Hello,

We sell retro toys through our own web shop. For next season we want a vintage talking toy robot, for children from six up and for parents who had one around 1980. It rolls about smooth indoor floors at 0.1 to 0.3 m/s and finds its own way on when it meets a wall. At one press of no more than 8 N it speaks a greeting of at least 4 s, clear at 2 m, with its eyes lit. The voice must be made as it was then, with no digital sound. Its pitch has to hold from fresh batteries down to 2.2 V, because a dragging voice comes back to us as a return.

The head should turn and the arms should swing. An arm has to hold its pose with our 10 g message card in the hand, and survive a child forcing it.

It runs on two alkaline C cells (IEC R14: 26.2 mm across, 48.6 to 50 mm long, minus cap sunk by up to 0.9 mm), so 3 V, and draws at most 2.6 W. The cells may come out only with a tool, and one put in backwards must do no harm.

Standing with its arms down, it has to fit a postal carton of 300 x 170 x 125 mm inside, and weigh no more than 750 g with batteries. It must meet EN 71-1 and EN 62115 and still work after a fall of 850 mm onto a hard floor. Parcels are thrown about, so nothing should snap off or rattle loose on the way.

We plan 100,000 a year. The shop price is 49 euros, which leaves us 12 euros ex works, without batteries. Processes and suppliers are your choice.

Regards,
Nora, product manager

**Design reasoning**

Three demands pull against each other here: a voice without digital sound, a drive that gets away from walls by itself, and 12 euros. I size for the full 750 g, which is 7.4 N on the wheels. The other load cases are a finger on the button, a child forcing an arm, a stalled drive and the 850 mm fall, in which two loose 67 g cells are the heaviest thing inside.

**Where the big things go**

The cells, the voice and the drive won't share one space. The drive needs the foot. The cells stand side by side in the legs, centred 79 mm above the floor, where their 134 g keeps the robot upright. End to end they would take 100 mm of height and run into the chest, which I want for the voice, behind a grille. The lamps go in the head.

The button could sit on the chest, next to the voice. But a 5.5 N push at 166 mm is 0.9 N m, while the weight resists with about 7.4 N x 33 mm = 0.24 N m at the rear wheels, so the robot would go over. On top of the head the push goes straight down. The cost is a rod through the neck, so the neck pivot gets a 9 mm bore for the 4 mm rod and two lamp wires.

The body and head each split into a front and a rear shell. Arms and head are laid between the body shells and trapped, so nothing clipped on can come off in the post.

**A voice with no chip**

A tape loop would need an amplifier, a loudspeaker and a board. A small record whose needle shakes a cone directly needs none of them, and the price decides for it. The record is 56 mm across, with 20 turns of message between radii of 25.5 and 17.5 mm. At 247 rpm that gives 20 / 247 x 60 = 4.9 s. A slower record would play longer, but at 78 rpm the inner groove passes at 143 mm/s and a 3 kHz wave is 0.05 mm long, shorter than the needle's 0.08 mm flat. At 247 rpm it is 0.15 mm.

Pitch is speed, so the voice motor has a centrifugal governor that holds 2,000 rpm from 3.2 V, as two fresh cells give, down to 1.9 V. A series resistor would let the pitch sink with the cells. A square belt takes the speed down 8.1 to 1.

The record is moulded acetal, its groove formed by a stamper in the mould. The cone is vacuum-formed polystyrene film, 43 mm across, and rests on the tone arm under a 0.35 N spring that a screw sets on the bench. Pressing the button lifts the cone through a lever. A return spring then raises the needle and swings the arm back to its start. As the arm leaves the groove's end, a leaf switch closes and starts motor and lamps. Letting go sets the needle down, and at the groove's end the arm opens the leaf. That leaf, and a slide switch under the foot that cuts everything, are all the control there is.

**Getting away from a wall with one motor**

Two drive motors with bumper switches would need logic and more money. Instead the front wheels sit in a turret that can turn endlessly, driven by a spindle down its axis through mitre gears. While the wheels can roll, the turret stays put. When they are held, the same torque turns the turret until the robot finds a free direction.

To turn, both tyres must at worst scrub at 13 mm from the axis. With half the weight on them and a friction of 0.6, that takes 3.7 N x 0.6 x 13 mm = 29 mN m. The 130-size motor stalls at 2.1 mN m behind its fuse. Through 38.9 to 1 at 60% efficiency that is 49 mN m. Without one of the two 3.6 to 1 stages it would be 14, and the robot could sit against the wall. Rolling needs only about 7.4 N x 0.05 x 11 mm = 4 mN m, against 18 rated.

The gears are moulded, of module 0.5 as far as the spindle, with nylon running on acetal in every mesh but the mitre pair. Shafts are steel wire, 2 mm, with 2.5 mm journals on spindle and drive axle whose shoulders stop the spindle gear and the wheels. Two skids under the toes, 1 mm off the floor, keep the robot from tipping forward.

**Things children twist**

Motors in the arms would cost money and strip gears when forced. The arms are set by hand. Each turns on a 12 mm pivot with a greased O-ring squeezed by 15%, which I estimate at 65 mN m. An arm of about 35 g, with its centre some 42 mm out, needs about 14 + 9 = 23 mN m when held level with the card. Forced, it slips, until 123 degrees from hanging it meets a lug on the body. The neck uses the same joint, with stops at 40 degrees each way to spare the lamp wires.

A steel spring shuts each hand's jaw: 2.8 N x 7.8 / 25.6 mm = 0.85 N at the tip. At a friction of 0.2 on two faces that holds 0.34 N, and the card weighs 0.1 N.

**Shells, trim and cells**

At 100,000 a year I mould nearly everything. Shells, arms and foot are ABS, 1.8 mm thick in body and head. Polystyrene is cheaper but brittle, so the clear red visor, set 0.2 mm behind its frame, and two small foot strips are polycarbonate. The ears and the eye reflector are chrome-plated ABS.

The battery contacts are phosphor bronze leaves. At the plus ends, moulded shoulders pass only a cell's pip, so a reversed cell stops short of the leaf. The door is held by two hooks and one captive M3 screw in a brass insert. In the fall the cells bring 0.134 kg x 9.81 x 0.85 m = 1.1 J. A door in ABS would take about ½ x 400 N x 5 mm = 1 J by bowing, which is 0.1 J short. So the door is moulded in polycarbonate, which can bow further before it yields: ½ x 480 N x 6 mm = 1.4 J, if hooks and insert hold. Both figures are estimates to test.

**Wires, closing up, repair**

There is no circuit board. A 1.1 A resettable fuse protects everything and a 0.4 A one sits on the drive motor. No wire enters the arms or the turret. Rear shell, foot and head each have one lead with a keyed plug into the back of the voice unit. Two of these are alike two-way plugs, and swapped they would put the cells straight onto the voice motor, past both switches. One must get a key of its own before release.

Foot, voice unit, head and arms are finished on the bench, laid into the front shell and plugged in, and the rear shell closes over them. With the battery door off, six screws open the body again, two of them under soft hip plugs in front.

**Against the brief**

- Carton: met. 270 high of 300, 110 deep of 125, 147 wide of 170, or about 153 with the jaws open.
- Mass: met on estimate. My budget was 585 g; the pieces add up to about 655 g.
- Speed: met by calculation, 0.15 m/s under rated load and about 0.22 rolling freely, which sinks to about 0.15 at 2.2 V, within 0.1 to 0.3.
- Getting off a wall: to be tested. At 2.2 V the stall torque falls to about 34 mN m, a thin margin on a grippy floor. If it sticks there, the tyres must grip less.
- Greeting: met, 4.9 s. Clarity at 2 m: to be tested, and my largest doubt, since only the needle powers the cone. If it is faint, the groove's waves or the cone must grow.
- Pitch down to 2.2 V: to be tested. The motor's rating allows it if fuse, switches and wires stay under 0.3 V / 0.85 A = 0.35 ohm, or 0.3 V / 0.45 A = 0.67 ohm once the drive stops during speech.
- Press: met on the middle of the button, 5.5 N from its spring and under 1 N from the voice springs, against 8 N. At its edge, where friction in the guides adds to that, to be tested.
- Arm pose and card: met on estimated friction, 65 mN m against 23. Forcing: to be tested, once the lug's strength at the arm's stop is worked out.
- Power: met rolling and talking, 0.65 A x 3 V = 1.95 W. At the drive's rated torque, 0.85 A x 3 V = 2.55 W is too near 2.6 W to claim on estimated currents, and has to be measured. Missed for the second of a bump on a grippy floor, where the 29 mN m take about 3 W, for a moment whenever a motor starts, and in a full stall, at about 3.9 W until the motor's fuse trips. The leaf switch must become a changeover in the minus line that stops the drive during speech, and it must close the drive's contact before it opens the voice's, or the record could halt between the two and leave the robot dead. That keeps to the foot's three wires and leaves 3.9 W - 0.45 A x 3 V = 2.55 W in a stall, so near the limit that it must be measured, as must the tone arm's push. Whether 2.6 W also binds the instants when voice motor and cold lamps start, and when the drive starts just before the voice stops, Nora must say.
- Cells: tool access met. Sizes met by calculation: 2 x 26.2 = 52.4 mm in a box 55.2 wide, and the minus leaf springs 3.6 mm where short cell and sunk cap take 1.4 + 0.9 = 2.3. Reversed cell: clear of the leaf by 0.3 mm as drawn, the shoulders' 1.5 less the 1.2 that the free leaf springs in. The tolerance of its bend has yet to be set to keep that.
- 850 mm fall, parcel handling, EN 71-1 and EN 62115: to be tested. The visor is the piece I'd watch. In polystyrene it could splinter in a child's face, so visor and foot strips are polycarbonate, like the door.
- Cost: not costed, and the 12 euros stay open until parts and assembly are priced. One drive motor, hand-set arms, a record in place of electronics and moulded parts serve it. Against it stand 41 different injection-moulded pieces and a long assembly.

The model that follows still has the plain leaf switch and the two alike plugs, and both hold up its release. Where the drive's contact sits beside the leaf, and how it closes before the voice's opens, have to be worked out first.

design.py (build123d, millimetres) builds the pieces and their assembly, and ends with product, the parts list, where each made piece names the folder of its shop programs. Its other words: bodies: what moves as one, the first standing still; joins: how the copies of a body hold; joints: a tree, each at 0 in the pose drawn; holds_by: the pair that keeps a setting, or hand, or load; stops: copies that meet at the end of a range; couples: gears, screws, belts and cables; followers: pushed along until they touch; rolls: how it runs on the floor; springs: their two ends; cables: drawn only; order: each copy with the way it comes from, and how far; show: about six seconds of the product at work; along: threaded on before the wire is fixed; planet: wheels on a carrier; bends: pressed aside as the other moves; yearly: how many are made in a year; spec: the ratings, loads, sizes and flows of such a product; turn: leaves its place by turning; drives: what moves each axis; tools: tool points with their payload. Part 1 of 4:

FILE: design.py
import math
from collections import namedtuple
from functools import cache, partial

from build123d import *


# ---------------------------------------------------------------- sizes
# x to the robot's left, y to its back, z up; the shells part at y = 0, on the neck's axis.
FRONT, REAR = -1, 1
WALL, THIN, DRAFT, RIB_DRAFT = 1.8, 1.5, 1.0, 0.6
Screw = namedtuple("Screw", "d head high pilot clear well boss")
BIG = Screw(2.6, 4.9, 2.2, 2.0, 2.9, 5.5, 5.4)  # tapping screw 2.6
SMALL = Screw(2.2, 4.2, 1.8, 1.7, 2.5, 4.7, 4.8)  # tapping screw 2.2
SHAFT, PRESS_BORE, RUN_BORE, CLOSE_BORE = 2.0, 1.98, 2.2, 2.1  # shafts are knurled where they are pressed in
JOURNAL, JOURNAL_PRESS, JOURNAL_RUN = 2.5, 2.48, 2.7  # the thick parts of spindle and drive axle
LIP_HIGH, LIP_PLAY, NEST, NEST_PLAY = 1.2, 0.06, 1.5, 0.12  # the lip in a seam, and how far a screw boss nests in its mate

# Body
FOOT_TOP, CHEST_TOP, BODY_DRAFT = 39.0, 201.0, 2.0
SOLE = FOOT_TOP + 0.12  # the shells stand clear of the foot by the stubs of their gates
TRUNK = [(40.4, 30), (38.6, 80), (38, 105), (38.2, 121), (39.6, 138), (44.8, 143), (45, 199), (33, 199), (33, CHEST_TOP)]
BELLY_Y, BACK_Y, UPPER_BACK_Y = -34.5, 28.0, 32.0
TRUNK_FRONT = [(-41.3, 30), (-33, 64, 40), (-29, 81, 25), (BELLY_Y, 103, 20), (BELLY_Y, 190), (-29, 203)]
TRUNK_BACK = [(BACK_Y, 30), (BACK_Y, 137), (UPPER_BACK_Y, 143), (UPPER_BACK_Y, 197), (29.5, 203)]
CHEST_HALF, CHEST_Y, CREASE_Z, RIB_TOP = 33.0, -37.7, 184.3, 193.3
CHEST_FRONT = [(-34, 136.6), (CHEST_Y, 140), (CHEST_Y, CREASE_Z), (-33.3, RIB_TOP), (-30, 202)]
CHEST_RIBS, CHEST_RIB_PITCH, CHEST_RIB_WIDE, CHEST_RIB_HIGH = 31, 2.08, 1.0, 0.7
PILASTER = [(33.2, 139), (38, 139), (43.6, 143.6), (44, 198), (33.2, 198)]
PILASTER_FRONT = [(-33.5, 138), (-44, 168.4), (-30.6, 198.6)]
RIVETS, RIVET_D = [(38.2, -39.2, 154.7), (38.2, -36.7, 147.4)], 5.0
THIGH, THIGH_FRONT = (13.8, 23.6, 76, 105.1), [(-27, 76.5), (-35.2, 85, 9), (-35.2, 107)]
CROTCH, CROTCH_FRONT = (-16, 16, 86, 108), [(-29, 88), (BELLY_Y, 92.5), (BELLY_Y, 110)]
KNEE, KNEE_FLOOR = (13.7, 23.6, 64.4, 78.4), [(-30.6, 60), (-27.2, 82)]
GROOVE, GROOVE_FLOOR = (-4.4, 4.4, 25, 89), [(-38.6, 24), (-29.5, 64, 40), (-26, 80, 15), (-31.5, 92)]
LOUVRE_IN, LOUVRE_TOP, LOUVRE_R, LOUVRE_SEAT = 29.7, 79.5, 13.0, -24.0
LOUVRE_SLOTS, LOUVRE_PITCH, LOUVRE_FIRST, LOUVRE_SLOT = 6, 6.0, 42.2, 3.1
LOUVRE_PEGS = [(34, 45), (34, 62)]
LUG, LUG_DEEP, LUG_HOLE = [(31, 199.6), (57.6, 213.8, 3.2), (44.2, 191.5), (43.6, 191.5), (43.6, 197.6), (31, 197.6)], 11.0, (45.3, 202.6, 6.6)
LUG_POCKET = [(35, 196), (42.5, 196), (40.6, 200), (40.6, 202.8), (35, 199.8)]
COLLAR_D, COLLAR_TOP = 58.0, 204.5
STUD_X, STUD_Z, STUD_D, STUD_Y = 26.5, 202.0, 4.4, -31.0
SHOULDER_Z, DISC_D, DISC_X = 172.0, 43.0, 48.7
BELT_Z, BELT_X, BELT_DEEP = (108.5, 120.5), 45.3, 9.0
HIP_DOME = (29.3, 97.0, 15.0)  # centre x, z and radius
WAIST_RIB, WAIST_BALL = (41.8, 119, 132, 4.0), (41.5, 126, 2.0)  # out to x, from z, to z, half depth; x, z, radius
LEG_PADS = [(41.5, 79, 17), (43.5, 57.5, 8)]  # out to x, up to z, half depth
GRILLE_Z, GRILLE_D, GRILLE_RING, GRILLE_SEAT = 166.0, 44.6, 48.4, -37.0
GRILLE_ROWS, GRILLE_PITCH, GRILLE_HOLE = (4, 6, 8, 10, 10, 10, 10, 8, 6, 4), 4.2, 2.0
GRILLE_T, GRILLE_FLUTE = 1.3, (1.4, 0.3)  # a flute along each row: wide, deep
HIP, HIP_D, HIP_WELL, HIP_Y, HIP_FLOOR = (29.0, 111.7), 10.5, 7.5, -38.0, -31.5
PANEL = [(13.6, 93), (13.6, 105.3), (23.4, 105.3), (23.4, 117.3, 5), (28.8, 117.3), (28.8, 120.8), (33, 120.8), (33, 137)]
PANEL_PEGS = [(-24, 129), (24, 129), (0, 99)]
PEG_D, PEG_HOLE = 2.4, 2.5
TOP_SCREW, LOW_SCREW, POST_Y = (36.2, 189.5), (23.0, 45.4), -22.0
BODY_SEAMS, LEAD_CLIP = [(30, 55, 43, 161), (11, 24, 199, 206)], (-22.0, 95.0)  # where the seam has its lip; y and z of the clip of the foot's lead

# Friction pivot of the shoulders and the neck, with a greased O-ring 12 x 2 squeezed by 15% (65 mN m)
PIVOT_D, PIVOT_PLAY, PIVOT_BORE, PIVOT_FLANGE, FLANGE_T, RING_CORD, RING_GAP = 12.0, 0.3, 9.0, 17.0, 2.0, 2.0, 1.7
RING_RAMP = (0.7, 3.5)  # deep, long: each shell's edge enters the pivot's groove 1.1 thick, and then wedges the ring
NECK_TURN, NECK_TAB = 40.0, (3.0, 20.0)  # degrees each way; the half width of the stop tab's tip, and its reach

# Battery box for two IEC R14 (C) cells
CELL_D, CELL_LONG, CELL_X, CELL_Y, CELL_Z = 26.2, 50.0, 13.4, 12.6, 79.0
BOX_HALF, BOX_HIGH, BOX_FLOOR = 27.6, 27.5, -0.7
CELL_PIP, POLE_SIGN = 1.5, (14.0, 6.0, 1.2, 0.3)  # the signs in the floor: from the middle, long, wide, deep
CELL_PLAY = 1.0  # how far the longest cell can push its minus leaf back
CONTACT_T, CONTACT_WIDE, CONTACT_Y, CONTACT_Z, CONTACT_SCREW, CONTACT_SLOT = 0.5, 8.0, -8.0, 26.0, 19.5, 21.0  # the leaves' z and the screws' from the middle
DOOR_T, DOOR_SCREW, INSERT_D = 2.5, (0.0, 112.0), 4.0  # heat-set insert M3
DOOR_HOOK, DOOR_HOOK_HALF, DOOR_HOOK_T, DOOR_SLIDE, DOOR_RIB = (9.5, 44.5), 7.0, 2.0, 3.2, 19.0
RIBBON_WIDE, RIBBON_T = 10.0, 0.15

# Head
HEAD_Z, HEAD_R, HEAD_HIGH, NECK_D, NECK_FLOOR = 237.0, 41.0, 28.5, 55.0, 204.8
CROWN_D, CROWN_TOP, CROWN_LEDGE = 36.0, 264.3, 260.5
EAR_Z, BARREL_D, EAR_X, EAR_D, EAR_WIDE, EAR_PIN = 235.3, 34.0, 41.5, 37.4, 12.0, 57.0
EAR_HOLLOW, EAR_STUD, EAR_NECK, EAR_BORE, EAR_GROOVE = 30.7, 9.8, 7.4, 5.0, WALL + 0.3
TUBE_D, TUBE_SOCKET, TUBE_X, TUBE_Z, TUBE_R, TUBE_IN, TUBE_TOP = 4.0, 4.2, EAR_X + EAR_WIDE / 2, 209.3, 7.0, 24.0, 221.0
FERRULE = (6.0, 0.7)  # round the tube, under the ear: across, proud
VISOR_R, VISOR_Y = 52.0, -43.5
VISOR_FRAME = [(6.2, 229.4), (10, 225.4), (33.5, 225.7), (35, 247.3)]
VISOR = [(7, 231.7), (10.8, 227.6), (31.3, 227.9), (32.7, 245.1)]
CHIN, CHIN_FRONT = (-6.5, 6.5, 211.5, 224.8), [(-27.4, 210.8), (-28.6, 214.5, 6), (-34.6, 219.4, 20), (-38.9, 226)]
CHEEK, DOME_PAD, JOWL = (33, 44, 228.5, 243.5), (25, 32, 250, 266), (25, 38, 210, 224)
HEAD_SEAM = (19, 45, 200, 262)  # where the seam has its lip
EYE_X, EYE_Z, EYE_D, REFLECTOR_Y, LENS_D, LENS_PITCH = 17.4, 236.2, 23.0, -25.0, (10.4, 20.8), 1.4
BULB_D, BULB_HOLE = 5.6, 6.1  # T1 3/4, 5.8 at most
HOLDER_D, HOLDER_Y, BULB_SLEEVE = 7.4, (7.0, 11.5), (7.5, 1.0, 3.8)  # the sleeve's tube: across, wall, long; squeezed by 12%
REFLECTOR_SCREW, HEAD_SCREW, HEAD_POST_Y = (6.0, 222.0), (24.5, 251.0), -12.0
BUTTON_D, BUTTON_TOP, BUTTON_TRAVEL = 31.0, 270.0, 3.0
ROD_D, ROD_TOP, UPPER_DECK, LOWER_DECK, DECK_HALF = 4.0, 267.5, 255.9, 216.0, 17.8
ROD_COLLAR, SPRING_SEAT = (5.2, 1.2), (4.3, 9.0, 0.8)  # the collar cages the spring and its washer until the deck takes them

# Arm: x outward from its middle, z from the shoulder's axis as it hangs
ARM_X, RAISED, ARM_SWING = 60.0, {1: 80.0, -1: 84.5}, 123.0  # it swings each way from hanging until it meets the lug
SHOULDER_R, SHOULDER_HALF, SHOULDER_IN, SHOULDER_OUT, SLEEVE_TOP = 23.5, 18.5, -10.3, 8.0, -27.0
WRIST, SLEEVE_HALF, SLEEVE_RIBS, SLEEVE_RIB = -61.5, (9.5, 17.0), 7, 1.3
SPIGOT_HALF, SPIGOT_LONG = (7.1, 14.2), 4.0
HAND_SIDE = [(16, WRIST), (19, -70.5), (18.1, -78), (14, -102.5)]
HAND_BELLY = [(-9, WRIST), (-11.9, -72, 25), (-12.3, -88, 25), (-7.3, -98.5)]
HAND_RIM = [(11.8, -81.3), (11, -70.5), (8.8, WRIST)]
JAW_BACK = [(2, -102, 1), (13.4, -89, 1), (12.7, -83.3), (11.5, -82.6)]
JAW_HEEL, JAW_DRAW = 9.5, 22.0  # x where the jaw leaves the hand's rim; the slant of its line of draw
JAW_PIN, JAW_PIN_D, JAW_PIN_SEAT, JAW_PIN_LONG, JAW_OPEN = (8.0, -77.3), 3.0, 2.97, 36.0, 18.0
BITE, BITE_HALF = 1.0, 2.3  # x of the bite's middle, and its half width
JAW_SPRING_Z, JAW_SPRING_X, JAW_TOP = -69.5, (-8.5, 9.2), WRIST - SPIGOT_LONG - 1
JAW_TAIL = [(11.5, -85), (11.5, -71), (JAW_SPRING_X[1] + 1.1, JAW_TOP - 0.45)]

# Foot: rows of z, toe y, and how far the sides and heel stand in
FOOT_PART, FOOT_BOTTOM, TOE_HALF, FOOT_HALF, HEEL_HALF, HEEL_Y = 13.2, 5.6, 44.2, 49.8, 44.0, 50.0
FOOT_ROWS = [(FOOT_PART, -60, 0), (16, -59.8, 0.06), (19.5, -59.3, 0.16), (23.5, -57.8, 0.35), (27.5, -54, 0.75), (30.5, -48.8, 1.3), (34, -43.6, 2.4), (37, -40.6, 4.2), (FOOT_TOP, -39, 7)]
FOOT_ROOM = [(4, -57.4, 2.4), (11, -57.25, 2.55), (17.5, -57, 2.7), (22.5, -55.7, 2.85), (26, -52.6, 3.05), (29, -47.6, 3.4), (32.6, -42.3, 4.2), (35.4, -39.3, 5.6), (FOOT_TOP - WALL, -37.6, 7.8)]
INSTEP, TOE_GROOVE = (4.7, 38, -46.5, -33), 4.6
TOE_PLATE = [(5.5, -45), (5.5, -53.4), (17, -53.4), (18, -51.4), (26, -51.4), (27, -53.4), (37.5, -53.4), (37.5, -45)]
STRIP, STRIP_RIBS, STRIP_PEGS = (21.2, 30.0, 32.0, 37.5), 15, (12.0, 34.6)  # middle x, length, from z, to z
KNOB = (57.0, 1.0, 15.0, 4.7)  # out to x, from y, to y, half height
BASE_SCREWS, BASE_POST_Z = [(33.0, -30.0), (36.5, 13.0)], 27.0
SKID = (34.0, -42.0, 1.0)  # x, y, and its height above the floor
FOOT_WINDOW = (-5.5, 5.5, -15.0, -9.0)  # over the gearbox lid; it passes the plug of the lead
HOOK_X, HOOK_Y, HOOK_Z = (30.0, 32.0, 34.8), (17.0, 24.0), 41.35  # stem and lip, length, the lip's underside

# Bump-and-go drive. An 8:24 crown stage, two of 10:36 and a mitre pair give 38.9 to 1.
BASE_Z, WHEEL_D, WHEEL_WIDE, AXLE_Z = (3.8, FOOT_BOTTOM), 22.0, 5.0, 11.0
TURRET_Y, TURRET_D, TURRET_GAP, TRACK_IN, SADDLE, TURRET_SCREW = -27.0, 44.0, 1.0, 11.0, (8.6, 10.6), 10.5
TURRET_WALL, TURRET_BOX, TURRET_TOP, TURRET_HUB, HUB_D, TYRE_SEAT, TYRE_BORE = 12.0, 7.5, 21.0, 26.2, 5.0, 17.4, 16.6
REAR_Y, REAR_TRACK_IN, REAR_SADDLE = 33.0, 28.0, (25.8, 27.6)
MODULE, SHIFT, BACKLASH, PRESSURE_ANGLE = 0.5, 0.3, 0.06, 20.0
MOTOR_TEETH, CROWN_TEETH, PINION_TEETH, WHEEL_TEETH = 8, 24, 10, 36
MITRE_TEETH, MITRE_FACE, MITRE_HUB = 14, (3.1, 5.0), 8.4
CENTRES = MODULE * (PINION_TEETH + WHEEL_TEETH) / 2 - 0.1  # the teeth push the gears apart by the play of their bores
IDLER_Y, CROWN_Y = TURRET_Y + CENTRES, TURRET_Y + 2 * CENTRES
TRAY_Z, TRAY_TOP, TRAY_HALF, TRAY_Y, TRAY_SCREWS = 23.0, 33.5, 12.2, (-38.7, -1.3, 36.9), [(16.5, -1.5), (16.5, 26.0)]
GEAR_SEAT, SPINDLE_SEAT, GEAR_WIDE, IDLER_WHEEL_Z, GEAR_TOP, CROWN_ROOT = 25.8, 26.5, 2.2, 30.0, 33.35, 27.4
PIVOT_PIN_LONG, DRIVE_MOTOR = 12.0, (10.0, 24.6)  # y of the motor's face, z of its axis
SPINDLE_Z = (AXLE_Z + MITRE_FACE[0], SPINDLE_SEAT + 0.1, TRAY_TOP + THIN)  # its foot, flush with the mitre gear; the shoulder under its wheel; its top
MOTOR_FUSE, MOTOR_FUSE_D, LEAD_WAY = (0.5, 30.5), 7.4, (1.7, 2.9, -7.0, 1.0)  # the fuse lies on the can; one rib of the lead's channel on the lid
SWITCH, SWITCH_PITCH, SWITCH_Z, SWITCH_TRAVEL = (26.0, 8.0), 15.0, 11.0, 3.0
MOTOR_WIDE, MOTOR_FLAT, MOTOR_LONG, MOTOR_NOSE, MOTOR_TAIL, MOTOR_TAG = 20.0, 15.0, 25.0, 6.0, 10.0, (3.5, 6.0, 28.0)  # 130-size can motor

# Voice unit
CASE_HALF, CASE_Z, CASE_BACK, CASE_JOINT, LID_FRONT = 31.5, (115.0, 191.5), 1.5, -15.2, -30.5
CASE_SCREWS, VOICE_EAR = [(-27.8, 122.8), (27.8, 122.8), (-27.8, 187.5)], (35.8, 156.0)
VOICE_RESTS, CASE_SPIGOT = [(16.0, 122.0), (24.0, 186.0)], (3.8, 1.0)  # on each screw boss of the lid: across, long
RECORD_Z, RECORD_D, RECORD_Y, RECORD_T, DRUM_D, RECORD_HUB, RECORD_SCREW = 146.0, 56.0, -7.0, 1.2, 53.0, 6.0, (8.0, 0.0)
GROOVE_R, LEAD_IN, MESSAGE_R, GROOVE_TURNS = (26.5, 14.0), 27.5, (25.5, 17.5), 20  # the needle sets down on the lead-in; 5 s at 250 rpm
GROOVE_DEEP, NEEDLE_Y = 0.15, RECORD_Y + 0.1  # the point's flat seats on the walls of the V
RECORD_PIN, HUB_END, HUB_CUP = (4.0, 1.0, 21.0), 7.0, 6.0  # its head, the head's height, the shank's length; y of the end of the turntable's hub, which is 14 long
VOICE_MOTOR, PULLEY, PULLEY_ROOT, BELT_CORD, BELT_Y = (-15.2, 178.5), (8.5, 4.4, 1.6), 5.5, 1.2, -4.0  # pulley: across, long, groove
VOICE_CAN, VOICE_HOLES, VOICE_TAG = (24.0, 20.0), (8.0, 60.0), 7.0  # tape-recorder motor: across, long; its two M2 holes: radius, angle
PULLEY_BORE = SHAFT + 0.03  # reamed, for retaining compound
TONE_LONG, TONE_Y, TONE_HUB, TONE_LUG, TONE_FINGER = 26.0, (-13.0, -11.6, -9.4), 4.6, (-7.0, 3.4), 7.0
TONE_PIVOT, TONE_PIN_Y = (TONE_LONG, RECORD_Z + sum(GROOVE_R) / 2), -4.3
TONE_ROCK_Y, TONE_LIFT, TONE_SLOT = TONE_Y[0] - 0.4, 3.8, 2.7  # it rocks on its hub's nose by up to so many degrees; the bore's length at the hub's foot
TONE_SWING = math.degrees(math.asin((GROOVE_R[0] - GROOVE_R[1]) / 2 / TONE_LONG))  # each way from level
COIL_WIRE, COIL_R, COIL_PITCH, COIL_TURNS, COIL_LEGS, COIL_EXIT = 0.25, 2.4, 0.5, 4, (7.8, 8.0), 11.0
COIL_KINK = (2.0, 2.7)  # the leg under the tone arm: from the coil, degrees
CONE_D, CONE_FLAT, CONE_T, CONE_Y, RIDGE = 43.0, 20.6, 0.3, (-23.5, -21.5, -14.3), (2.6, 9.0)
FRAME_Y, FRAME_Z, FRAME_BEND, FRAME_SWING = CONE_Y[0] - 0.1, 134.0, (136.6, 142.7), 2.6  # its ledge leaves room for the cone's trimmed rim
SET_SCREW_D, SET_SCREW_TIP = 5.0, LID_FRONT + 5.0
LEVER_Z, LEVER_LEG, LEVER_RIB, LEVER_SPRING, LEVER_D, LEVER_SWING = 187.0, 12.0, 18.0, (25.5, 180.5), 3.0, 11.4
LEVER_REST, SLOT_END = 1.2, -3.5  # how far over the lever's axis its tail is stopped; y where the tail's slot ends
LEAF_POST, FIXED_POST, LEAF_PEG, LEAF_Y, LEAF_Z, LEAF_T, FIXED_T, LEAF_FRONT = (-26.7, 164.0), (-25.5, 174.0), 3.6, -8.0, 159.4, 0.15, 0.4, -11.6
LEAF_KINK, LEAF_RISE = -22.5, 2.0  # x, degrees
WIRE_NOTCH = (166.5, 172.0)

# Keyed sockets on the back of the voice unit
Socket = namedtuple("Socket", "x z ways up")  # up: the way its tags point
CELL_SOCKET, FOOT_SOCKET, EYE_SOCKET = Socket(-12.0, 124.0, 2, 1), Socket(10.0, 124.0, 3, 1), Socket(14.0, 178.0, 2, -1)
PIN_PITCH, SOCKET_HALF, SOCKET_HIGH, SOCKET_WALL, SOCKET_TAG, PLUG_TOP = 2.5, 2.9, 7.0, 0.9, (4.2, 5.8), 11.0

# Coil springs: wire, outside, active coils, free length, fitted length
Coil = namedtuple("Coil", "wire outer coils free fitted")
BUTTON_SPRING = Coil(0.6, 8.6, 5, 19.2, BUTTON_TOP - 2 - UPPER_DECK - SPRING_SEAT[2])  # 4 to 5.5 N
JAW_SPRING = Coil(0.45, 4.4, 16, 24.5, JAW_SPRING_X[1] - JAW_SPRING_X[0])  # 0.9 N at the jaw's tip
VOICE_SPRING = Coil(0.25, 3.7, 14, 17.4, TONE_Y[0] - CONE_T - SET_SCREW_TIP)  # 0.3 to 0.4 N on the needle
WIRE_D, WIRE_BEND = 0.9, 3.6  # 28 AWG


# ---------------------------------------------------------------- sketches and features
Round = namedtuple("Round", "u v d")
AXES = {"x": Vector(1, 0, 0), "y": Vector(0, 1, 0), "z": Vector(0, 0, 1)}


def tan(degrees):
    return math.tan(math.radians(degrees))


def polar(r, degrees):
    return r * math.cos(math.radians(degrees)), r * math.sin(math.radians(degrees))


def rect(u0, u1, v0, v1, r=0):
    return [(u0, v0, r), (u1, v0, r), (u1, v1, r), (u0, v1, r)]


def flipped(outline):
    return outline._replace(u=-outline.u) if isinstance(outline, Round) else [(-p[0], *p[1:]) for p in outline[::-1]]


def pair(*outlines):
    """Each outline and its mirror image."""
    return [o for outline in outlines for o in (outline, flipped(outline))]


def whole(half):
    """A symmetric outline from its right half."""
    return list(half) + flipped(half)


def closed(profile, u):
    """An open profile, closed by a straight side at u."""
    return list(profile) + [(u, profile[-1][1]), (u, profile[0][1])]


def wedge(v0, v1, reach=70.0, draft=RIB_DRAFT):
    """A band from v0 to v1 at u = 0 that narrows both ways by the draft."""
    fall = reach * tan(draft)
    return [(0, v0), (reach, v0 + fall), (reach, v1 - fall), (0, v1), (-reach, v1 - fall), (-reach, v0 + fall)]


def swapped(outline):
    return [(p[1], p[0], *p[2:]) for p in outline]


def sketch(outline, inset=0.0):
    """The face of a circle, or of corners (u, v) or (u, v, radius), moved in by inset."""
    if isinstance(outline, Round):
        return Face(Wire.make_circle(outline.d / 2 - inset, Plane(origin=(outline.u, outline.v, 0))))
    if sum(a[0] * b[1] - b[0] * a[1] for a, b in zip(outline, outline[1:] + outline[:1])) < 0:
        outline = outline[::-1]
    spots, corners = [Vector(*p[:2]) for p in outline], []
    for k, spot in enumerate(spots):
        come, go = (spot - spots[k - 1]).normalized(), (spots[(k + 1) % len(spots)] - spot).normalized()
        bend = math.atan2(come.cross(go).Z, come.dot(go))
        inward = Vector(-come.Y - go.Y, come.X + go.X).normalized()
        spot += inward * (inset / math.cos(bend / 2))
        r = max(outline[k][2] - math.copysign(1, bend) * inset, 0) if len(outline[k]) > 2 and outline[k][2] else 0
        reach, rise = r * abs(math.tan(bend / 2)), math.copysign(r / math.cos(bend / 2) - r, bend)
        corners.append((spot - come * reach, spot + inward * rise, spot + go * reach) if r > 0.05 else (spot,))
    edges = []
    for corner, following in zip(corners, corners[1:] + corners[:1]):
        if len(corner) == 3:
            edges.append(Edge.make_three_point_arc(*corner))
        if (following[0] - corner[-1]).length > 1e-6:
            edges.append(Edge.make_line(corner[-1], following[0]))
    return Face(Wire(edges))


def pad(axis, start, end, *outlines, draft=DRAFT, inset=0.0, tip=False, mode=Mode.ADD):
    """Extrudes outlines along an axis, narrowing by the draft; with tip they give the size at the end.
    Outlines are (y, z) for x, (x, z) for y and (x, y) for z."""
    way, long = math.copysign(1, end - start), abs(end - start)
    hand = -way if axis == "y" else way
    plane = Plane(AXES[axis] * start, AXES["y" if axis == "x" else "x"] * hand, AXES[axis] * way)
    faces = [sketch(o if hand > 0 else flipped(o), inset - tip * long * tan(draft)) for o in outlines]
    add(plane * extrude(faces, amount=long, taper=draft, mode=Mode.PRIVATE), mode=mode)


cut = partial(pad, mode=Mode.SUBTRACT)


def keep(axis, *outlines, inset=0.0):
    """Trims the piece to an outline as seen along an axis."""
    pad(axis, -400, 400, *outlines, draft=0, inset=inset, mode=Mode.INTERSECT)


def turn(axis, profile, *centres, mode=Mode.ADD):
    """Revolves a profile of (radius, place along the axis) about each centre."""
    solid = revolve(Plane.XZ * sketch(profile), Axis.Z, mode=Mode.PRIVATE)
    origin = {"x": lambda u, v: (0, u, v), "y": lambda u, v: (u, 0, v), "z": lambda u, v: (u, v, 0)}[axis]
    add([Plane(origin(*c), AXES["y" if axis == "x" else "x"], AXES[axis]) * solid for c in centres or [(0, 0)]], mode=mode)


def bore(axis, mouth, end, d, *centres, lead=0.3, draft=0.0):
    """A hole with a lead-in chamfer at its mouth."""
    way, r = math.copysign(1, end - mouth), d / 2
    profile = [(0, mouth - way * 0.01), (r + lead + 0.01, mouth - way * 0.01), (r, mouth + way * lead), (r - abs(end - mouth) * tan(draft), end), (0, end)]
    turn(axis, profile, *centres, mode=Mode.SUBTRACT)


def peg(axis, root, end, d, *centres, lead=0.3, draft=0.0):
    """A peg or boss, d across at its chamfered tip."""
    way, r = math.copysign(1, end - root), d / 2
    turn(axis, [(0, root), (r + abs(end - root) * tan(draft), root), (r, end - way * lead), (r - lead, end), (0, end)], *centres)


def rounds(d, *centres):
    return [Round(*c, d) for c in centres]


def both(*centres):
    """Each centre and its mirror image."""
    return [(s * u, v) for u, v in centres for s in (1, -1)]


def well_walls(axis, mouth, end, screw, *centres, wall=1.2):
    """The tube round a sunk screw."""
    pad(axis, mouth, end, *rounds(screw.well + 2 * wall, *centres), draft=RIB_DRAFT, tip=True)


def well(axis, mouth, floor, screw, *centres):
    """The well that a screw's head sinks into, and the clearance hole through its floor."""
    cut(axis, mouth, floor, *rounds(screw.well, *centres), draft=RIB_DRAFT, tip=True)
    cut(axis, floor, floor + math.copysign(2.9, floor - mouth), *rounds(screw.clear, *centres), draft=0)


def pilot(axis, mouth, end, screw, *centres):
    bore(axis, mouth, end, screw.pilot + 0.1, *centres, draft=0.5)


def nest(floor, way, *centres):
    """The seat that takes the tip of the other shell's screw boss."""
    bore("y", floor + way * NEST, floor, BIG.boss + NEST_PLAY, *centres, lead=0.4)


def seam(form, side, *stretches):
    """Along these stretches the inner half of the rear shell's wall runs on as a lip, into a rebate of the front shell."""
    outer, inner, deep = (WALL / 2 + LIP_PLAY, WALL, LIP_HIGH) if side == REAR else (WALL / 2, WALL + 0.3, LIP_HIGH + 0.2)
    outside, inside = (form(REAR, w).intersect(Plane.XZ).faces()[0] for w in (outer, inner))
    with BuildPart(mode=Mode.ADD if side == REAR else Mode.SUBTRACT):
        extrude(outside - inside, amount=deep, dir=(0, -1, 0))
        keep("y", *pair(*[rect(*stretch) for stretch in stretches]))


# ---------------------------------------------------------------- body
def raised(profile, *outlines, w=0.0, root=-20.0):
    """A block on the body's front: an outline, as far out as a side profile."""
    with BuildPart() as block:
        pad("y", root, -46, *outlines, inset=w)
        keep("x", closed(profile, -10), inset=w)
    return block.part


def sunk(floor, *outlines, w=0.0):
    """A recess in the body's front, down to a side profile."""
    with BuildPart() as block:
        pad("y", -44, -20, *outlines, inset=-w, tip=True)
        keep("x", closed(floor, -50), inset=-w)
    return block.part


def louvre_outline(play=0.0):
    x, top = LOUVRE_IN + play, LOUVRE_TOP - play
    return [(x, 30), (50, 30), (50, top + 2), (x, top - 1.5, LOUVRE_R - play)]


@cache
def trunk(side, w=0.0):
    with BuildPart() as block:
        pad("y", -side * bool(w), side * 43, whole(TRUNK), draft=BODY_DRAFT, inset=w)
        keep("x", closed(TRUNK_FRONT if side == FRONT else TRUNK_BACK, -side * 10), inset=w)
    return block.part


@cache
def body_form(side, w=0.0):
    """One half of the body as a solid; with w, the room inside a wall of that thickness."""
    start = -side * bool(w)
    with BuildPart() as form:
        add(trunk(side, w))
        if side == FRONT:
            add(raised(CHEST_FRONT, rect(-CHEST_HALF + 0.4, CHEST_HALF - 0.4, 136.8, CHEST_TOP - 0.9), w=w))
            add(raised(PILASTER_FRONT, *pair(PILASTER), w=w))
            add(raised(CROTCH_FRONT, rect(*CROTCH), w=w))
            add(raised(THIGH_FRONT, *pair(rect(*THIGH)), w=w))
            add(sunk(KNEE_FLOOR, *pair(rect(*KNEE)), w=w), mode=Mode.SUBTRACT)
            add(sunk(GROOVE_FLOOR, rect(*GROOVE), w=w), mode=Mode.SUBTRACT)
            cut("y", -44, LOUVRE_SEAT + w, *pair(louvre_outline()), inset=-w, tip=True)
        with BuildPart():  # collar, shoulder discs and hip domes
            with BuildPart():
                pad("z", 194, 210, Round(0, 0, COLLAR_D), draft=0, inset=w)
                keep("x", wedge(190, COLLAR_TOP), inset=w)
            with BuildPart():
                pad("x", -55, 55, Round(0, SHOULDER_Z, DISC_D), draft=0, inset=w)
                keep("z", swapped(wedge(-DISC_X, DISC_X)), inset=w)
            with Locations(*[(x, 0, z) for x, z in both(HIP_DOME[:2])]):
                Sphere(HIP_DOME[2] - w, rotation=(90, 0, 0))
            pad("y", start, side * 40, rect(-70, 70, 20, 220), draft=0, mode=Mode.INTERSECT)
        pad("y", start, side * (BELT_DEEP - w), rect(-BELT_X, BELT_X, *BELT_Z), inset=w)
        for x, top, deep in LEG_PADS:
            pad("y", start, side * (deep - w), rect(-x, x, 30, top, 2.5), inset=w)
        keep("x", wedge(SOLE, 240), inset=w)
    return form.part


def body_shell(side):
    """What both shells have: the wall, the shoulder lugs, the trim on the sides and the three pivot holes."""
    with BuildPart() as shell:
        add(body_form(side))
        with BuildPart():
            x, z0, z1, deep = WAIST_RIB
            pad("y", 0, side * deep, rect(-x, x, z0, z1, 2))
            with Locations(*[(x, 0, z) for x, z in both(WAIST_BALL[:2])]):
                Sphere(WAIST_BALL[2], rotation=(90, 0, 0))
            pad("y", 0, side * 40, rect(-70, 70, 20, 220), draft=0, mode=Mode.INTERSECT)
            keep("x", wedge(SOLE + 0.1, 240))
        pad("y", 0, side * LUG_DEEP, *pair(LUG))
        if side == FRONT:
            pad("y", -BELT_DEEP + 1, BELLY_Y - 0.8, *pair(rect(HIP[0], 38.8, BELT_Z[0] + 0.6, BELT_Z[1] - 0.3)), draft=BODY_DRAFT)
            pad("y", BELLY_Y + 1, BELLY_Y - 0.7, *pair(rect(23.8, 33.4, 105.3, 110)))
            pad("y", -33, GRILLE_SEAT - 2.2, Round(0, GRILLE_Z, GRILLE_RING), tip=True)
            r = STUD_D / 2  # the two studs beside the collar
            turn("y", [(0, 0), (r + 0.15, 0), (r - 0.15, STUD_Y - r, r - 0.2), (0, STUD_Y - r)], *both((STUD_X, STUD_Z)))
            pad("y", -3, STUD_Y - 0.5, *pair(rect(STUD_X - 1.9, STUD_X + 1.9, CHEST_TOP - 2.5, STUD_Z)), draft=RIB_DRAFT)
        add(body_form(side, WALL), mode=Mode.SUBTRACT)
        cut("y", side * LUG_DEEP, side * THIN, *pair(Round(*LUG_HOLE)))
        cut("y", 0, side * (LUG_DEEP - WALL), *pair(LUG_POCKET))
        seam(body_form, side, *BODY_SEAMS)
        # the half bearings, chamfered and ramped where the O-rings ride on
        (deep, long), reach = RING_RAMP, PIVOT_FLANGE / 2 + 0.5
        shoulder, neck = ([(face - 0.2, 0), (face + deep, 0), (face - 0.2, side * (long + 1))] for face in (DISC_X - WALL, COLLAR_TOP - WALL))
        cut("z", SHOULDER_Z - reach, SHOULDER_Z + reach, *pair(shoulder), draft=0)
        cut("x", -reach, reach, swapped(neck), draft=0)
        for s in (1, -1):
            bore("x", s * (DISC_X - WALL - 0.1), s * 55, PIVOT_D + PIVOT_PLAY, (0, SHOULDER_Z), lead=0.5)
        bore("z", COLLAR_TOP - WALL - 0.1, 210, PIVOT_D + PIVOT_PLAY, lead=0.5)
    return shell.part


def make_front_body():
    with BuildPart() as p:
        add(body_shell(FRONT))
        with BuildPart():  # chest ribs
            xs = [(k - (CHEST_RIBS - 1) / 2) * CHEST_RIB_PITCH for k in range(CHEST_RIBS)]
            pad("y", -30, -42, *[rect(x - CHEST_RIB_WIDE / 2, x + CHEST_RIB_WIDE / 2, 140.2, RIB_TOP) for x in xs], draft=0)
            line = [(CHEST_Y, 139), *CHEST_FRONT[2:4]]
            keep("x", [(y - CHEST_RIB_HIGH, z) for y, z in line] + [(y + 0.5, z) for y, z in line[::-1]])
        cut("y", -42, GRILLE_SEAT, Round(0, GRILLE_Z, GRILLE_D + 0.2), tip=True)
        cut("y", GRILLE_SEAT, -31, Round(0, GRILLE_Z, GRILLE_D - 1.8))
        r = RIVET_D / 2
        for x, y, z in RIVETS:
            turn("y", [(0, y + 1.2), (r, y + 1.2), (r, y - 0.9), (r * 0.5, y - 2, 2), (0, y - 2)], *both((x, z)))
        # hip bosses, with the wells of the two front screws
        pad("y", BELLY_Y + 0.5, HIP_Y, *rounds(HIP_D, *both(HIP)))
        pad("y", BELLY_Y + 0.5, HIP_FLOOR + WALL + NEST, *rounds(HIP_D, *both(HIP)))
        nest(HIP_FLOOR + WALL, 1, *both(HIP))
        bore("y", HIP_Y, HIP_FLOOR - 2.7, HIP_WELL, *both(HIP), draft=0.5)
        well("y", HIP_Y, HIP_FLOOR, BIG, *both(HIP))
        # screw bosses, the voice unit's rests, the lead's clip and peg holes
        with BuildPart():
            peg("y", -42, POST_Y, BIG.boss, *both(TOP_SCREW), draft=RIB_DRAFT)
            peg("y", -42, POST_Y - 2, BIG.boss, *both(LOW_SCREW), draft=RIB_DRAFT)
            peg("y", -42, LID_FRONT, SMALL.boss, *both(VOICE_EAR), draft=RIB_DRAFT)
            peg("y", -42, LID_FRONT, PEG_D, *both(*VOICE_RESTS), draft=RIB_DRAFT)
            y, z = LEAD_CLIP
            pad("y", -42, y + 3, rect(-2.5, 2.5, z - 0.6, z + 0.6), draft=RIB_DRAFT, tip=True)
            cut("y", y + 3, y - 1.5, rect(-0.5, 0.5, z - 2, z + 2), draft=0)
            add(body_form(FRONT, WALL / 2), mode=Mode.INTERSECT)
        pilot("y", POST_Y, POST_Y - 8, BIG, *both(TOP_SCREW))
        pilot("y", POST_Y - 2, POST_Y - 12, BIG, *both(LOW_SCREW))
        pilot("y", LID_FRONT, LID_FRONT - 6.5, SMALL, *both(VOICE_EAR))
        bore("y", BELLY_Y, BELLY_Y + 3, PEG_HOLE, *PANEL_PEGS)
        bore("y", LOUVRE_SEAT, LOUVRE_SEAT + 3, PEG_HOLE, *both(*LOUVRE_PEGS))
        # opening for the foot's lugs and the wires
        cut("y", 1, POST_Y - 2, rect(-LOW_SCREW[0] - 4.6, LOW_SCREW[0] + 4.6, 30, FOOT_TOP + 2.6), tip=True, draft=RIB_DRAFT)
    return p.part


def battery_box(w=0.0):
    return rect(-BOX_HALF - w, BOX_HALF + w, CELL_Z - BOX_HIGH - w, CELL_Z + BOX_HIGH + w, 1.2 + w)


CONTACT_SCREWS = both((CELL_X, CELL_Z + CONTACT_SCREW), (CELL_X, CELL_Z - CONTACT_SCREW))  # one at the foot of each leaf
PLUS_ENDS = (1, -1)  # the cell at +x has its plus end up, the other down
PLUS_TAG, MINUS_TAG = [(s * CELL_X - 2, CELL_Z + CONTACT_Z - 11) for s in PLUS_ENDS]
FUSE_PITCH = 5.0
FUSE_POST = (PLUS_TAG[0] - FUSE_PITCH, PLUS_TAG[1])
NECK_STOP = NECK_TAB[1] * math.sin(math.radians(NECK_TURN)) + NECK_TAB[0] * math.cos(math.radians(NECK_TURN))


def hook_slot(grow=0.0):
    """The slot in the rear shell's floor that slides over one of the foot's hooks."""
    return rect(HOOK_X[0] - 0.25 - grow, HOOK_X[1] + 0.25 + grow, FOOT_TOP - 0.5, HOOK_Z + 0.5)


def contact_slots(plus_from, minus_from):
    """Room for the four leaves, from so far off the box's middle out through its end walls."""
    half = CONTACT_WIDE / 2 + 0.3
    return [rect(s * CELL_X - half, s * CELL_X + half, CELL_Z + way * start, CELL_Z + way * (BOX_HIGH + THIN + 0.5)) for s in PLUS_ENDS for way, start in ((s, plus_from), (-s, minus_from))]


def make_rear_body():
    inner, upper = BACK_Y - WALL / 2, UPPER_BACK_Y - WALL / 2
    with BuildPart() as p:
        add(body_shell(REAR))
        pad("y", inner, BOX_FLOOR - THIN, battery_box(THIN))
        pad("y", inner, BOX_FLOOR, *pair(rect(LOW_SCREW[0] - 4.7, LOW_SCREW[0] + 4.7, FOOT_TOP + 0.9, 52)), draft=RIB_DRAFT)
        pad("y", inner, BOX_FLOOR, *pair(rect(HIP[0] - 4.7, BOX_HALF + 1.3, CELL_Z + BOX_HIGH - 0.5, HIP[1])), draft=RIB_DRAFT)
        well_walls("y", inner, POST_Y, BIG, *both(LOW_SCREW))
        well_walls("y", upper, POST_Y - NEST, BIG, *both(TOP_SCREW))
        nest(POST_Y, -1, *both(TOP_SCREW))
        well_walls("y", inner, HIP_FLOOR + 12.5, BIG, *both(HIP))
        peg("y", HIP_FLOOR + 13, HIP_FLOOR + WALL, BIG.boss, *both(HIP), draft=RIB_DRAFT)
        peg("y", inner, BACK_Y - 7.2, 2 * INSERT_D, DOOR_SCREW, draft=RIB_DRAFT)
        peg("y", BOX_FLOOR - 1, CONTACT_Y, SMALL.boss, *CONTACT_SCREWS, draft=RIB_DRAFT)
        peg("y", BOX_FLOOR - 1, CONTACT_Y + 0.5, 3, FUSE_POST, draft=RIB_DRAFT)  # holds the fuse's second lead
        bore("y", CONTACT_Y + 0.5, CONTACT_Y + 3, 1, FUSE_POST, lead=0.2)
        with BuildPart():  # the neck's two stops
            pad("y", 28, 11.5, *pair(rect(NECK_STOP, NECK_STOP + 2.6, COLLAR_TOP - 5.6, COLLAR_TOP - 1)), draft=RIB_DRAFT, tip=True)
            keep("z", Round(0, 0, COLLAR_D - WALL))
        cut("y", -1, HOOK_Y[1] + 0.3, *pair(hook_slot()), draft=RIB_DRAFT, tip=True)
        cut("y", BACK_Y, BOX_FLOOR, battery_box())
        well("y", BACK_Y, POST_Y + WALL, BIG, *both(LOW_SCREW))
        well("y", UPPER_BACK_Y, POST_Y + WALL, BIG, *both(TOP_SCREW))
        cut("y", BACK_Y, HIP_FLOOR + 14, *rounds(BIG.well, *both(HIP)), draft=RIB_DRAFT, tip=True)
        pilot("y", HIP_FLOOR + WALL, HIP_FLOOR + 11.5, BIG, *both(HIP))
        bore("y", BACK_Y, BACK_Y - 5.8, INSERT_D, DOOR_SCREW, lead=0.1)
        pilot("y", CONTACT_Y, BOX_FLOOR - 1, SMALL, *CONTACT_SCREWS)
        # windows for the contacts and the door's hooks
        cut("y", BOX_FLOOR - 2, BOX_FLOOR + 0.1, *contact_slots(CONTACT_Z - 0.8, CELL_LONG - CONTACT_Z - 0.4), draft=0)
        cut("y", BOX_FLOOR, CONTACT_SLOT, *contact_slots(CONTACT_Z, CONTACT_Z), draft=RIB_DRAFT)
        (x, z), half = DOOR_HOOK, DOOR_HOOK_HALF + 0.2
        cut("y", BACK_Y + 0.1, BACK_Y - WALL - 0.1, *pair(rect(x - half, x + half, z, z + DOOR_SLIDE + DOOR_HOOK_T + 0.2)), draft=0)
        at, long, wide, deep = POLE_SIGN
        for s in PLUS_ENDS:
            x, plus, minus = s * CELL_X, CELL_Z + s * at, CELL_Z - s * at
            # Two shoulders at each end, which only the pip passes: a reversed cell stays off the plus leaf, and the minus leaf isn't overbent.
            for way, seat, knee in ((s, CONTACT_Z - CELL_PIP, CELL_Y + 4), (-s, CELL_LONG - CONTACT_Z + CELL_PLAY, CELL_Y)):
                with BuildPart():
                    pad("y", BOX_FLOOR - 0.5, BACK_Y - 3, *[rect(x + u - 0.8, x + u + 0.8, CELL_Z + way * seat, CELL_Z + way * (BOX_HIGH + 0.7)) for u in (-5.4, 5.4)], draft=RIB_DRAFT)
                    keep("x", [(y, CELL_Z + way * z) for y, z in ((-5, 20), (knee, 20), (knee, seat), (BACK_Y - 3, BOX_HIGH + 0.2), (BACK_Y - 3, 30), (-5, 30))])
            cut("y", BOX_FLOOR + 0.1, BOX_FLOOR - deep, *[rect(x - long / 2, x + long / 2, z - wide / 2, z + wide / 2) for z in (plus, minus)], draft=0)
            cut("y", BOX_FLOOR + 0.1, BOX_FLOOR - deep, rect(x - wide / 2, x + wide / 2, plus - long / 2, plus + long / 2), draft=0)
    return p.part


def make_grille():
    rows, (wide, deep) = [(k - 4.5) * GRILLE_PITCH for k in range(len(GRILLE_ROWS))], GRILLE_FLUTE
    holes = [((k - (n - 1) / 2) * GRILLE_PITCH, z) for z, n in zip(rows, GRILLE_ROWS) for k in range(n)]
    with BuildPart() as p:
        peg("y", 0, -GRILLE_T, GRILLE_D, draft=DRAFT)
        with BuildPart(mode=Mode.SUBTRACT):
            pad("y", -GRILLE_T, deep - GRILLE_T, *[rect(-GRILLE_D, GRILLE_D, z - wide / 2, z + wide / 2) for z in rows], draft=45)
            keep("y", Round(0, 0, GRILLE_D - 1.6))
        cut("y", -2, 1, *rounds(GRILLE_HOLE, *holes), draft=0)
    return p.part


def make_waist_panel():
    with BuildPart() as p:
        pad("y", 0, -THIN, whole(PANEL), draft=2)
        peg("y", -0.5, 2.6, PEG_D, *PANEL_PEGS)
    return p.part


def make_hip_plug():
    """Soft, and squeezed into its well; a pin lifts it out."""
    with BuildPart() as p:
        peg("y", 0, 2.4, HIP_WELL + 0.3, lead=0.4)
        cut("y", 2.5, 1.2, Round(0, 0, HIP_WELL - 2.2))
    return p.part


def make_left_louvre():
    def start(z):
        """The slots keep their distance from the rounded edge."""
        r = LOUVRE_R - 2.2
        return LOUVRE_IN + LOUVRE_R - math.sqrt(r**2 - max(z - (LOUVRE_TOP - LOUVRE_R), 0) ** 2)

    slots = [[(start(z), z), (45, z), (45, z + LOUVRE_SLOT), (start(z + LOUVRE_SLOT), z + LOUVRE_SLOT)] for z in (LOUVRE_FIRST + k * LOUVRE_PITCH for k in range(LOUVRE_SLOTS))]
    face = [(y - 0.3, *rest) for y, *rest in TRUNK_FRONT]
    with BuildPart() as p:
        pad("y", LOUVRE_SEAT, -44, louvre_outline(0.1))
        pad("y", 0, -44, whole(TRUNK), draft=BODY_DRAFT, mode=Mode.INTERSECT)
        keep("x", closed(face, 0))
        keep("x", wedge(SOLE, 240))
        with BuildPart(mode=Mode.SUBTRACT):
            pad("y", -44, -24, *slots, tip=True)
            cut("x", 0, 60, closed([(y + 1.8, *rest) for y, *rest in face], 0), draft=0)
        with BuildPart(mode=Mode.SUBTRACT):  # cored from behind
            pad("y", LOUVRE_SEAT + 0.1, -40, *[[(LOUVRE_IN + 1.6, z0), (37.6 - (z0 - 40) / 28, z0), (37.6 - (z1 - 40) / 28, z1), (LOUVRE_IN + 1.6, z1)] for z0, z1 in ((40.6, 43.4), (46.6, 60.4), (63.6, 69))], inset=0.15)
            keep("x", closed([(y + 3.2, *rest) for y, *rest in face], 0))
        peg("y", LOUVRE_SEAT - 0.5, LOUVRE_SEAT + 2.6, PEG_D, *LOUVRE_PEGS)
    return p.part


def make_right_louvre():
    with BuildPart() as p:
        add(mirror(make_left_louvre(), Plane.YZ, mode=Mode.PRIVATE))
    return p.part


# ---------------------------------------------------------------- head
def dome(w=0.0):
    """The head's flattened ball."""
    with BuildPart() as ball:
        with BuildSketch(Plane.YZ):
            with Locations((0, HEAD_Z)):
                Ellipse(HEAD_R - w, HEAD_HIGH - w)
            split(bisect_by=Plane.YZ)
        revolve(axis=Axis.Z)
    return ball.part


def visor_curve(w=0.0):
    return Round(0, VISOR_Y + VISOR_R, 2 * (VISOR_R - w))


@cache
def head_form(side, w=0.0):
    """One half of the head as a solid; with w, the room inside a wall of that thickness."""
    with BuildPart() as form:
        add(dome(w).rotate(Axis.Z, 0 if side == FRONT else 180))
        with BuildPart():
            pad("z", 200, 224, Round(0, 0, NECK_D), draft=0, inset=w)
            pad("z", 250, 270, Round(0, 0, CROWN_D), draft=0, inset=w)
        with BuildPart():
            pad("x", -50, 50, Round(0, EAR_Z, BARREL_D), draft=0, inset=w)
            keep("z", swapped(wedge(-EAR_X, EAR_X)), inset=w)
        if side == FRONT:
            with BuildPart():
                pad("y", -8, -45, whole(VISOR_FRAME), inset=w, tip=True)
                keep("z", visor_curve(w))
        keep("x", wedge(NECK_FLOOR, CROWN_LEDGE + w if w else CROWN_TOP), inset=w)
        pad("y", -side * bool(w), side * 50, rect(-70, 70, 190, 280), draft=0, mode=Mode.INTERSECT)
    return form.part


def pivot_profile(face, way):
    """A friction pivot: a thrust ring on the shell's outer face, the peg through its wall, and the flange behind the O-ring."""
    seat, r = face + way * (WALL + RING_GAP), PIVOT_D / 2
    return [(0, face - way * 1.5), (9, face - way * 1.5), (9, face - way * 0.25), (8.4, face), (r, face), (r, seat), (PIVOT_FLANGE / 2, seat), (PIVOT_FLANGE / 2, seat + way * (FLANGE_T - 0.4)),
            (PIVOT_FLANGE / 2 - 0.4, seat + way * FLANGE_T), (0, seat + way * FLANGE_T)]


def head_shell(side):
    """What both head shells have."""
    with BuildPart() as shell:
        half = partial(pad, "y", 0, side * 50, rect(-70, 70, 190, 280), draft=0, mode=Mode.INTERSECT)
        add(head_form(side))
        with BuildPart():  # pads on the dome
            add(dome(-0.7).rotate(Axis.Z, 0 if side == FRONT else 180))
            pad("y", 0, side * 6, *pair(rect(*DOME_PAD)), mode=Mode.INTERSECT)
        with BuildPart():  # bands from the neck up to the ears
            add(dome(-1.2).rotate(Axis.Z, 0 if side == FRONT else 180))
            pad("y", 0, side * 9, *pair(rect(*JOWL)), mode=Mode.INTERSECT)
        with BuildPart():  # cheek plates
            pad("y", 0, side * 24, *pair(rect(*CHEEK)))
            keep("z", Round(0, 0, 2 * HEAD_R + 0.4))
        if side == FRONT:
            add(raised(CHIN_FRONT, rect(*CHIN, 1.2)))
        add(head_form(side, WALL), mode=Mode.SUBTRACT)
        seam(head_form, side, HEAD_SEAM)
        with BuildPart():  # neck pivot
            turn("z", pivot_profile(COLLAR_TOP, -1))
            half()
        with BuildPart():  # the deck that the button bottoms on, hung from the dome by two walls
            pad("y", side * 42, 0, whole([(DECK_HALF, UPPER_DECK - THIN), (DECK_HALF, CROWN_TOP), (DECK_HALF - 1.3, CROWN_TOP), (DECK_HALF - 1.3, UPPER_DECK)]), draft=RIB_DRAFT, tip=True)
            add(dome(WALL / 2).rotate(Axis.Z, 0 if side == FRONT else 180), mode=Mode.INTERSECT)
            keep("x", rect(-50, 50, HEAD_Z, CROWN_LEDGE + 1))
        with BuildPart():  # the push rod's lower guide
            pad("y", side * 42, 0, rect(-6, 6, LOWER_DECK - 1.2, LOWER_DECK), draft=RIB_DRAFT, tip=True)
            add(head_form(side, WALL / 2), mode=Mode.INTERSECT)
        for s in (1, -1):
            cut("x", s * 20, s * 50, Round(0, EAR_Z, EAR_NECK + 0.25), Round(0, TUBE_Z, TUBE_SOCKET), draft=0)
        cut("z", CROWN_LEDGE - 1, 270, Round(0, 0, BUTTON_D + 0.5), draft=0)
        cut("z", 195, NECK_FLOOR + 3, Round(0, 0, PIVOT_BORE), draft=0)
        cut("z", 210, LOWER_DECK + 1, Round(0, 0, ROD_D + 0.4), draft=0)
        cut("z", UPPER_DECK - 3, UPPER_DECK + 1, Round(0, 0, ROD_COLLAR[0] + 0.4), draft=0)
        cut("x", -5, 5, [(0, UPPER_DECK - 0.5), (side * 2.4, UPPER_DECK + 0.1), (0, UPPER_DECK + 0.1)], draft=0)  # ramp for the spring's washer
    return shell.part

def make_front_head():
    with BuildPart() as p:
        add(head_shell(FRONT))
        with BuildPart():  # the visor's ledge
            pad("y", -20, -45, whole(VISOR_FRAME), inset=0.9, draft=0)
            keep("z", visor_curve(1))
            cut("z", 200, 270, visor_curve(2.8), draft=0)
        with BuildPart(mode=Mode.SUBTRACT):
            pad("y", -45, -25, whole(VISOR), draft=0)
            cut("z", 200, 270, visor_curve(THIN), draft=0)
        cut("y", -45, -27, whole(VISOR), inset=1, draft=RIB_DRAFT)
        with BuildPart():  # screw bosses
            peg("y", -40, HEAD_POST_Y, BIG.boss, *both(HEAD_SCREW), draft=RIB_DRAFT)
            peg("y", -40, REFLECTOR_Y, SMALL.boss, *both(REFLECTOR_SCREW), draft=RIB_DRAFT)
            add(head_form(FRONT, WALL / 2), mode=Mode.INTERSECT)
        pilot("y", HEAD_POST_Y, HEAD_POST_Y - 9, BIG, *both(HEAD_SCREW))
        pilot("y", REFLECTOR_Y, REFLECTOR_Y - 6.5, SMALL, *both(REFLECTOR_SCREW))
    return p.part


def make_rear_head():
    seat = COLLAR_TOP - WALL - RING_GAP
    with BuildPart() as p:
        add(head_shell(REAR))
        with BuildPart():
            well_walls("y", 40, HEAD_POST_Y - NEST, BIG, *both(HEAD_SCREW))
            with BuildPart(mode=Mode.INTERSECT):
                add(dome(WALL / 2))
        well("y", 40, HEAD_POST_Y + WALL, BIG, *both(HEAD_SCREW))
        nest(HEAD_POST_Y, -1, *both(HEAD_SCREW))
        with BuildPart():  # stop tab
            pad("y", 6.5, NECK_TAB[1], rect(-6, 6, seat - FLANGE_T + 0.2, seat - 0.2), draft=RIB_DRAFT, tip=True)
            keep("z", whole([(4.5, 6.5), NECK_TAB]))
    return p.part


def make_visor():
    (clear, across), half = LENS_D, LENS_PITCH / 7
    lines = [k * LENS_PITCH for k in range(-6, 7)]
    with BuildPart() as p:
        pad("y", -20, -45, whole(VISOR), inset=0.1, draft=0)
        keep("z", visor_curve(0.2))
        cut("z", 200, 270, visor_curve(THIN), draft=0)
        with BuildPart(mode=Mode.SUBTRACT):  # a grid in its inner face spreads each bulb's light
            pad("y", -20, -45, *pair(*[rect(EYE_X + u - half, EYE_X + u + half, 220, 250) for u in lines]), draft=0)
            pad("y", -20, -45, *[rect(-40, 40, EYE_Z + v - half, EYE_Z + v + half) for v in lines[1:-1]], draft=0)
            keep("y", *pair(Round(EYE_X, EYE_Z, across)))
            keep("y", whole(VISOR), inset=1.2)
            keep("z", visor_curve(THIN - 0.15))
            cut("y", -20, -45, *pair(Round(EYE_X, EYE_Z, clear)), draft=0)
    return p.part


def make_reflector():
    r, (x, z) = EYE_D / 2, REFLECTOR_SCREW
    eyes = both((EYE_X, 0))
    with BuildPart() as p:
        pad("y", 0, THIN, whole([(x + 3, z - 3 - EYE_Z, 2), (x + 3, -6), (EYE_X, -6), (EYE_X, 6)]))
        turn("y", [(0, 0), (r, 0), (r - 0.1, THIN), (7.6, 5.8, 8), (5.1, 7.15), (5, HOLDER_Y[1]), (0, HOLDER_Y[1])], *eyes)
        turn("y", [(0, -1), (r - 1.2, -1), (r - 1.3, 0.3), (6.9, 4.4, 7), (2.6, 6.4), (0, 6.4)], *eyes, mode=Mode.SUBTRACT)
        bore("y", *HOLDER_Y[::-1], HOLDER_D, *eyes, draft=RIB_DRAFT)
        cut("y", HOLDER_Y[1], 5, *rounds(BULB_HOLE, *eyes), draft=0)  # T1 3/4 bulb
        cut("y", -1, 3, *rounds(SMALL.clear, *both((x, z - EYE_Z))), draft=0)
    return p.part


def make_bulb_sleeve():  # stretched over the bulb and squeezed into its holder
    d, wall, long = BULB_SLEEVE
    with BuildPart() as p:
        turn("y", rect(d / 2 - wall, d / 2, HOLDER_Y[0], HOLDER_Y[0] + long))
    return p.part


def make_ear():
    r, seat, wide = EAR_D / 2, EAR_HOLLOW / 2, EAR_WIDE
    tip, stud, neck, hole, end = EAR_PIN - EAR_X, EAR_STUD / 2, EAR_NECK / 2, EAR_BORE / 2, -EAR_GROOVE - THIN
    with BuildPart() as p:
        turn("x", [(seat + 0.4, 0), (r - 2.2, 0), (r - 0.1, 3, 5), (r, wide / 2), (r - 0.15, wide, 5), (12.2, wide, 1.5), (10, 7.4, 1), (2.7, 7.4), (2.5, tip, 2.2), (0, tip),
                   (0, tip - 2), (1.1, tip - 2), (1.3, 5.9), (11, 5.9, 1.2), (13.2, wide - 2.2, 0.5), (seat - 0.15, wide - 2.2, 1.2), (seat, 0.4)])
        # the stud, whose groove the two head shells close on
        turn("x", [(hole + 0.1, end), (stud - 0.4, end), (stud - 0.1, end + 0.3), (stud - 0.05, -EAR_GROOVE), (neck, -EAR_GROOVE), (neck, 0), (stud, 0), (stud + 0.1, 6.2), (hole, 6.2)])
        with BuildPart():  # spokes in the dish
            pad("x", 7, 9.6, *[[(u * math.cos(a) - v * math.sin(a), u * math.sin(a) + v * math.cos(a)) for u, v, _ in rect(2, 11.4, -0.55, 0.55)] for a in (k * math.pi / 4 for k in range(8))], draft=2)
        peg("z", 1.5 - r, -r - FERRULE[1], FERRULE[0], (TUBE_X - EAR_X, 0))
        cut("z", -r - 1, TUBE_TOP - EAR_Z + 0.3, Round(TUBE_X - EAR_X, 0, TUBE_SOCKET), draft=0)
    return p.part


def make_ear_tube():
    with BuildPart() as p:
        with BuildLine(Plane.XZ) as path:
            FilletPolyline((TUBE_IN - TUBE_X, 0), (0, 0), (0, TUBE_TOP - TUBE_Z), radius=TUBE_R)
        with BuildSketch(Plane.YZ.offset(TUBE_IN - TUBE_X)):
            Circle(TUBE_D / 2)
        sweep(path=path.line)
    return p.part


def make_button():
    r, flange, under = BUTTON_D / 2, CROWN_LEDGE - 0.15 - BUTTON_TOP, -2.0
    with BuildPart() as p:
        turn("z", [(0, 0), (6, 0, 60), (r - 0.12, -0.9, 0.8), (r, flange), (r + 0.6, flange), (r + 0.6, flange - 1.3), (r - 1.4, flange - 1.3), (r - 1.6, under - 0.5, 0.5), (6, under), (3.25, under), (3.15, -9), (0, -9)])
        bore("z", -9, ROD_TOP - BUTTON_TOP, ROD_D + 0.16, draft=0.5)
        cut("z", -3, ROD_TOP - BUTTON_TOP + 0.4, Round(0, 0, 2.8), draft=0)  # room for the stub of the rod's gate
    return p.part


def make_push_rod():
    r, low, collar = ROD_D / 2, LEVER_Z + 1 - ROD_TOP, UPPER_DECK - 0.2 - ROD_TOP
    with BuildPart() as p:
        turn("z", [(0, low), (r, low, r - 0.1), (r, -0.4), (r - 0.4, 0), (0, 0)])
        peg("z", collar, collar - ROD_COLLAR[1], ROD_COLLAR[0])
    return p.part


# ---------------------------------------------------------------- arms
def shoulder_pad(start, end, inset=0.0, **how):
    """The shoulder's outline: a drum with a square block under it."""
    for outline in (Round(0, 0, 2 * SHOULDER_R), rect(-SHOULDER_HALF, SHOULDER_HALF, SLEEVE_TOP, 0, 2.5)):
        pad("x", start, end, outline, inset=inset, **how)


def make_shoulder():
    floor = SHOULDER_IN + WALL
    with BuildPart() as p:
        shoulder_pad(SHOULDER_OUT, SHOULDER_IN, draft=RIB_DRAFT)
        with BuildPart(mode=Mode.SUBTRACT):
            shoulder_pad(SHOULDER_OUT, floor, inset=WALL, draft=RIB_DRAFT)
        turn("x", pivot_profile(DISC_X - ARM_X, -1))
        cut("x", floor + 0.1, -19, Round(0, 0, PIVOT_BORE))
        cut("x", SHOULDER_OUT, -SPIGOT_HALF[0] - 0.1, rect(-SPIGOT_HALF[1] - 0.1, SPIGOT_HALF[1] + 0.1, SLEEVE_TOP - 1, SLEEVE_TOP + 3), draft=RIB_DRAFT, tip=True)  # seat of the sleeve
    return p.part
